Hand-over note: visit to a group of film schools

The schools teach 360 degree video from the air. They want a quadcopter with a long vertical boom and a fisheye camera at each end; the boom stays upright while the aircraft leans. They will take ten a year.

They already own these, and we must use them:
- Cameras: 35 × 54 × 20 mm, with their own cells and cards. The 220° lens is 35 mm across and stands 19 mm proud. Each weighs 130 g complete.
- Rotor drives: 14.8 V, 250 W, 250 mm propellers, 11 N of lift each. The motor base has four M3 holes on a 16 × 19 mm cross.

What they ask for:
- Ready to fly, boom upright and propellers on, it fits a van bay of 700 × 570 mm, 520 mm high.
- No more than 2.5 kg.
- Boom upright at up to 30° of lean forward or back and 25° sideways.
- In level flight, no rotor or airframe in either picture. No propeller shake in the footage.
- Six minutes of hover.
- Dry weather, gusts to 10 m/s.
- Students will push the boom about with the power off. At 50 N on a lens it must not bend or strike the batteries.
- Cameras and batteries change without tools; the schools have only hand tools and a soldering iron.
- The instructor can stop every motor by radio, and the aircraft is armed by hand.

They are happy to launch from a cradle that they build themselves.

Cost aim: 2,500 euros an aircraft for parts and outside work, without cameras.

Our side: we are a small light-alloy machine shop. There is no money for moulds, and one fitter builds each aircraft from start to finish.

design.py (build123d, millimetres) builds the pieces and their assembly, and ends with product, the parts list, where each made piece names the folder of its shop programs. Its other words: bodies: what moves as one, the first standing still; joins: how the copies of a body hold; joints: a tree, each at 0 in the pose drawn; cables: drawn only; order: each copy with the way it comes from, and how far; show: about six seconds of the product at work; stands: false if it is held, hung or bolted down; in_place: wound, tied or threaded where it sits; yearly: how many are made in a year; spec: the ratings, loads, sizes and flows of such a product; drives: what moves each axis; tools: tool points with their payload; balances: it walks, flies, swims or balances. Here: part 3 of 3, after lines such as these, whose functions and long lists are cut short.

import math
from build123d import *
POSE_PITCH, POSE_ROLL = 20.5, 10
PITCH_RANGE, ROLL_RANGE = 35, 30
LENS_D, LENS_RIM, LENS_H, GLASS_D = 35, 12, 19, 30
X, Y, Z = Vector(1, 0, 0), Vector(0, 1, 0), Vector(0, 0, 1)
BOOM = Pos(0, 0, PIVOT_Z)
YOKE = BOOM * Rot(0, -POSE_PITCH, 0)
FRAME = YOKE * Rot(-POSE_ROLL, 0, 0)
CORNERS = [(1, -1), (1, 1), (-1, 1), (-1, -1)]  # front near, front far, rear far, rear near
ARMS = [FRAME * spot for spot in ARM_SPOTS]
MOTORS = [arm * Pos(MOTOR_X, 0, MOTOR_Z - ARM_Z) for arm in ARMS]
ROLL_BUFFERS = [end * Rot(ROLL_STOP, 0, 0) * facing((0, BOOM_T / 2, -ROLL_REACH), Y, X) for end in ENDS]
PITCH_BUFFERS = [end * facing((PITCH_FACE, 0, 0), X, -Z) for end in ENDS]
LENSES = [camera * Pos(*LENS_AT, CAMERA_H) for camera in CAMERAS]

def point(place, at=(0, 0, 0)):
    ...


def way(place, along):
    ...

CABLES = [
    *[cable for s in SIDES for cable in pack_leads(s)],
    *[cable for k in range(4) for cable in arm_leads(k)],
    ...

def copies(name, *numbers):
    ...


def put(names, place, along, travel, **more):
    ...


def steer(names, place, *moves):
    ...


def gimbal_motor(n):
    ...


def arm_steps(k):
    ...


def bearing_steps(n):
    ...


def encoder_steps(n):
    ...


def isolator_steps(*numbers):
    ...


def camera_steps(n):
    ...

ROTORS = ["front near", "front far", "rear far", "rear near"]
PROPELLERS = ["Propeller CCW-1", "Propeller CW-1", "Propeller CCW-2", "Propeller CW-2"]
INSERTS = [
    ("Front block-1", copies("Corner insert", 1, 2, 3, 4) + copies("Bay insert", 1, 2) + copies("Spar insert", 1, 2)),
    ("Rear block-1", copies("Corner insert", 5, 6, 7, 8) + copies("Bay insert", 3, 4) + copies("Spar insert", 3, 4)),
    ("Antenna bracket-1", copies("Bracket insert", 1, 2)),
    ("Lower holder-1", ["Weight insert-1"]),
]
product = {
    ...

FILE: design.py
    "bodies": {
        "frame": ["Front block-1"],
        "yoke": ["Yoke-1", "Yoke tie-1", "Gimbal bell-1", "Gimbal magnets-1", "Magnet cup-1", "Encoder magnet-1", "Gimbal stator-2", "Gimbal winding-2", *copies("Gimbal race", 3, 4),
                 *copies("Yoke screw", 1, 2, 3, 4), *copies("Base screw", 5, 6, 7, 8), "Encoder board-2", *copies("Encoder screw", 3, 4),
                 "Bearing inner ring-1", "Axle-1", "Bearing outer ring-2", "Bearing cap-2", *copies("Cap screw", 3, 4)],
        "boom": ["Boom-1", "Boom tie-1", "Clamp base-1", "Clamp cap-1", "Gimbal bell-2", "Gimbal magnets-2", "Magnet cup-2", "Encoder magnet-2", "Bearing inner ring-2", "Axle-2", "Gyro board-1",
                 *copies("Bell screw", 1, 2, 3, 4), *copies("Pinch screw", 1, 2, 3, 4), "Upper holder-1", "Lower holder-1", "Weight insert-1", "Trim weight-1", "Weight screw-1",
                 "Antenna bracket-1", "Antenna pad-1", "Antenna-1", "Antenna plug-1", "Port cover-1",
                 *[f"{name}-{n}" for n in (1, 2) for name in ("Clamp dowel", "Gyro washer", "Gyro screw", "Holder bolt", "Holder nut", "Bracket insert", "Bracket screw",
                                                              "Camera", "Camera cell", "Camera face", "Lens", "Lens glass", "Camera strap")]],
        **{f"{name} rotor": [f"Rotor bell-{k + 1}", f"Rotor magnets-{k + 1}", PROPELLERS[k]] for k, name in enumerate(ROTORS)},
    },
    "joins": [
        *[[name, piece, "press"] for piece, names in INSERTS for name in names],
        *[[f"Roll buffer-{n}", f"Side plate-{n}", "glue"] for n in (1, 2)],
        ["Pitch buffer-1", "Front block-1", "glue"], ["Pitch buffer-2", "Rear block-1", "glue"],
        # Every plug is pushed into its tube on filed ribs; bolts hold the arms and holders, screws the spars
        *[[f"Spar-{n}", block, "press"] for n in (1, 2) for block in ("Front block-1", "Rear block-1")],
        *[[f"Arm-{k + 1}", "Front block-1" if end > 0 else "Rear block-1", "press"] for k, (end, side) in enumerate(CORNERS)],
        ["Upper holder-1", "Boom-1", "press"], ["Lower holder-1", "Boom-1", "press"],
        *[[f"Magnet cup-{n}", f"{piece}-{n}", "glue"] for n in (1, 2) for piece in ("Gimbal bell", "Encoder magnet")],
        *[[f"Clamp dowel-{n}", "Clamp base-1", "press"] for n in (1, 2)],
        *[[f"{end} tie-{n}", f"Side plate-{n}", "tie"] for end in ("Front", "Rear") for n in (1, 2)],
        ["Yoke tie-1", "Yoke-1", "tie"], ["Boom tie-1", "Boom-1", "tie"],
        *[[f"Lens glass-{n}", f"Lens-{n}", "glue"] for n in (1, 2)],
        ["Boom-1", "Clamp base-1", "clamp"], ["Boom-1", "Clamp cap-1", "clamp"],
        *[[f"Arm pad-{n}", f"{piece}-{n}", "glue"] for n in (1, 2, 3, 4) for piece in ("Arm", "Speed controller")],
        *[[f"Camera strap-{n}", piece, "tie"] for n, tray in ((1, "Upper holder-1"), (2, "Lower holder-1")) for piece in (tray, f"Camera face-{n}")],
        *[[f"Pack tape-{n}", piece, "glue"] for n in (1, 2) for piece in (f"Pack-{n}", f"Side plate-{3 - n}")],
        *[[f"Loop patch-{n}", f"Pack-{(n + 2) // 3}", "glue"] for n in range(1, 7)],
        ["Controller pad-1", "Rear block-1", "glue"], ["Controller pad-1", "Flight controller-1", "glue"],
        ["Antenna pad-1", "Antenna bracket-1", "glue"], ["Antenna pad-1", "Antenna-1", "glue"], ["Antenna plug-1", "Boom-1", "glue"],
        ["Port cover-1", "Camera-1", "press"], *[[f"Camera cell-{n}", f"Camera-{n}", "snap"] for n in (1, 2)],
        ["Receiver-1", "Front block-1", "glue"], ["Regulator-1", "Side plate-2", "glue"], ["Arming switch-1", "Side plate-1", "glue"],
    ],
    "joints": [
        # These are the controller's ranges. Without power the boom swings on to its buffers, which bear 50 N at either lens
        {"name": "roll", "type": "hinge", "on": "frame", "moves": "yoke", "at": point(FRAME), "axis": way(FRAME, X), "range": [-ROLL_RANGE - POSE_ROLL, ROLL_RANGE - POSE_ROLL]},
        {"name": "pitch", "type": "hinge", "on": "yoke", "moves": "boom", "at": point(YOKE), "axis": way(YOKE, Y), "range": [-PITCH_RANGE - POSE_PITCH, PITCH_RANGE - POSE_PITCH]},
        *[{"name": name, "type": "hinge", "on": "frame", "moves": f"{name} rotor", "at": point(MOTORS[k], Z * 10), "axis": way(FRAME, Z if k % 2 == 0 else -Z)} for k, name in enumerate(ROTORS)],
    ],
    "drives": [
        *[{"joint": name, "by": [f"Gimbal stator-{n}", f"Gimbal bell-{n}"], "rated": 0.12, "peak": 0.2, "speed": 200} for n, name in ((1, "roll"), (2, "pitch"))],
        *[{"joint": name, "by": [f"Rotor stator-{k + 1}", f"Rotor bell-{k + 1}"], "rated": 0.12, "peak": 0.2, "speed": 60000} for k, name in enumerate(ROTORS)],
    ],
    # The payload is the two cameras, which are drawn; the boom carries nothing beyond them
    "tools": [{"on": f"Lens glass-{n + 1}", "at": point(place, Z * LENS_H), "payload_kg": 0} for n, place in enumerate(LENSES)],
    "balances": True,
    "stands": False,  # it has no landing gear, and starts from and lands on a cradle under its arms
    "cables": CABLES,
    # Every lead is made up on the bench, with its plug. The power board goes in with its leads soldered on, their plugs fed out through the
    # block's windows; the gimbal's leads pass the axles with their plugs on
    "order": [
        {"group": "cap", "steps": [
            {"put": ["Clamp cap-1"]},
            put(copies("Gyro washer", 1, 2), BOOM, Y, 20),
            put("Gyro board-1", BOOM, Y, 20),
            put(copies("Gyro screw", 1, 2), BOOM, Y, 20)]},
        # The clamp is drawn to its torque on the bench, before it goes between the bearings
        {"group": "pitch drive", "steps": [
            {"put": ["Clamp base-1"]},
            put(copies("Clamp dowel", 1, 2), BOOM, Y, 25),
            put(gimbal_motor(2), BOOM, -Y, 20),
            put(copies("Bell screw", 1, 2, 3, 4), BOOM, Y, 25),
            put("Boom-1", BOOM, Y, 25),
            put("@cap", BOOM, Y, 25),
            put(copies("Pinch screw", 1, 2, 3, 4), BOOM, Y, 30)]},
        {"group": "front mount", "steps": [{"put": ["Motor carrier-1"]}, *isolator_steps(1, 2)]},
        {"group": "rear mount", "steps": [{"put": ["Bearing carrier-1"]}, *isolator_steps(3, 4), *bearing_steps(1)]},
        {"group": "gimbal", "steps": [
            {"put": ["Yoke-1"]},
            put(gimbal_motor(1), YOKE, X, 20),
            steer(copies("Yoke screw", 1, 2), YOKE, -X * 12, -Z * 30),
            steer(copies("Yoke screw", 3, 4), YOKE, -X * 12, Z * 30),
            {"put": ["@pitch drive"], "path": [way(YOKE, Y * 1.8), way(YOKE, Z * 38), way(BOOM, Z * 200)]},
            *encoder_steps(2),
            put("Axle-2", YOKE, Y, 25),
            *bearing_steps(2),
            put("@front mount", FRAME, X, 25),
            *encoder_steps(1),
            put("Axle-1", FRAME, -X, 25),
            put("@rear mount", FRAME, -X, 25)]},
        {"group": "tail", "steps": [
            {"put": ["Rear block-1"]},
            put(copies("Corner insert", 5, 7) + copies("Spar insert", 3, 4), FRAME, Z, 30),
            put(copies("Corner insert", 6, 8) + copies("Bay insert", 3, 4), FRAME, -Z, 20),
            put("Pitch buffer-2", PITCH_BUFFERS[1], -Z, 10),
            put("Power board-1", FRAME, -Z, 20),
            put("Bay cover-2", FRAME, -Z, 20),
            put(copies("Cover screw", 3, 4), FRAME, -Z, 25)]},
        {"group": "foot", "steps": [
            {"put": ["Lower holder-1"]},
            put("Weight insert-1", BOOM, Z, 10),
            put("Trim weight-1", BOOM, Z, 10),
            put("Weight screw-1", BOOM, Z, 35)]},
        {"group": "bracket", "steps": [
            {"put": ["Antenna bracket-1"]},
            put(copies("Bracket insert", 1, 2), BOOM, X, 10),
            put("Antenna pad-1", BOOM, Z, 10),
            put("Antenna-1", BOOM, Z, 10)]},
        *[{"group": f"side {n}", "steps": [{"put": [f"Side plate-{n}"]}, put(f"Roll buffer-{n}", ROLL_BUFFERS[n - 1], -Z, 10)]} for n in (1, 2)],
        *[step for k in range(4) for step in arm_steps(k)],

        {"put": ["Front block-1"]},
        put(copies("Corner insert", 1, 3) + copies("Spar insert", 1, 2), FRAME, Z, 30),
        put(copies("Corner insert", 2, 4) + copies("Bay insert", 1, 2), FRAME, -Z, 20),
        put("Pitch buffer-1", PITCH_BUFFERS[0], -Z, 10),
        put("Gimbal board-1", FRAME, -Z, 20),
        put("Bay cover-1", FRAME, -Z, 20),
        put(copies("Cover screw", 1, 2), FRAME, -Z, 25),
        # The side plates' screws set the frame's length before the spars' own are tightened
        put(copies("Spar", 1, 2), FRAME, -X, 30),
        put("@tail", FRAME, -X, 30),
        put("@side 1", FRAME, Y, 40),
        put("@side 2", FRAME, -Y, 40),
        put(copies("Corner screw", 1, 3, 5, 7), FRAME, Z, 50),
        put(copies("Corner screw", 2, 4, 6, 8), FRAME, -Z, 25),
        put(copies("Spar screw", 1, 2, 3, 4), FRAME, Z, 50),
        {"put": ["@gimbal"], "path": [way(FRAME, Z * 10), way(BOOM, Z * 220)]},
        put(copies("Isolator screw", 1, 2, 3, 4), FRAME, -Z, 30),
        put(["Controller pad-1", "Receiver-1"], FRAME, Z, 60),
        put("Flight controller-1", FRAME, Z, 50),
        put("Regulator-1", FRAME, -Y, 20),
        put("Arming switch-1", FRAME, Y, 20),
        *[put(f"@arm {k + 1}", place, X, 40) for k, place in enumerate(ARMS)],
        put(copies("Arm bolt", 1, 2, 3, 4), FRAME, Z, 70),
        put(copies("Arm nut", 1, 2, 3, 4), FRAME, -Z, 20),
        put("@bracket", BOOM, -X, 30),
        put(copies("Bracket screw", 1, 2), BOOM, X, 35),
        put("Antenna plug-1", BOOM, -X, 20),
        put("Upper holder-1", BOOM, Z, 35),
        put("@foot", BOOM, -Z, 65),
        put(copies("Holder bolt", 1, 2), BOOM, -Y, 35),
        put(copies("Holder nut", 1, 2), BOOM, Y, 45),
        *camera_steps(1), *camera_steps(2),
        put(copies("Pack tape", 1, 2), FRAME, -Z, 20),
        {"group": "near pack", "steps": [{"put": ["Pack-1"]}, put(copies("Loop patch", 1, 2, 3), FRAME, Y, 10)]},
        {"group": "far pack", "steps": [{"put": ["Pack-2"]}, put(copies("Loop patch", 4, 5, 6), FRAME, -Y, 10)]},
        put(["@near pack"], FRAME, -Z, 30),
        put(["@far pack"], FRAME, -Z, 30),
        put(["Near pack plug-1", "Far pack plug-1", *copies("Balance plug", 1, 2)], FRAME, -Z, 40),
        put(["Regulator plug-1", *copies("Arm plug", 1, 2, 3, 4)], FRAME, Z, 40),
        *[{"put": [tie], "in_place": "tied"} for tie in (*copies("Front tie", 1, 2), *copies("Rear tie", 1, 2), "Yoke tie-1", "Boom tie-1")],
        put(PROPELLERS, FRAME, Z, 25),
    ],
    "show": [
        {"move": {"pitch": pitch, "roll": roll, **{name: 1260 * (k + 1) for name in ROTORS}}, "seconds": 1.4, "steady": True}
        for k, (pitch, roll) in enumerate([(-POSE_PITCH, -POSE_ROLL), (-50, -POSE_ROLL), (-POSE_PITCH, -36), (-POSE_PITCH, 16), (0, 0)])
    ],
    "spec": {"grams": 2100, "volts": 14.8, "loads": [{"on": f"Motor seat-{n}", "newtons": 11, "way": way(FRAME, Z)} for n in (1, 2, 3, 4)]},
}
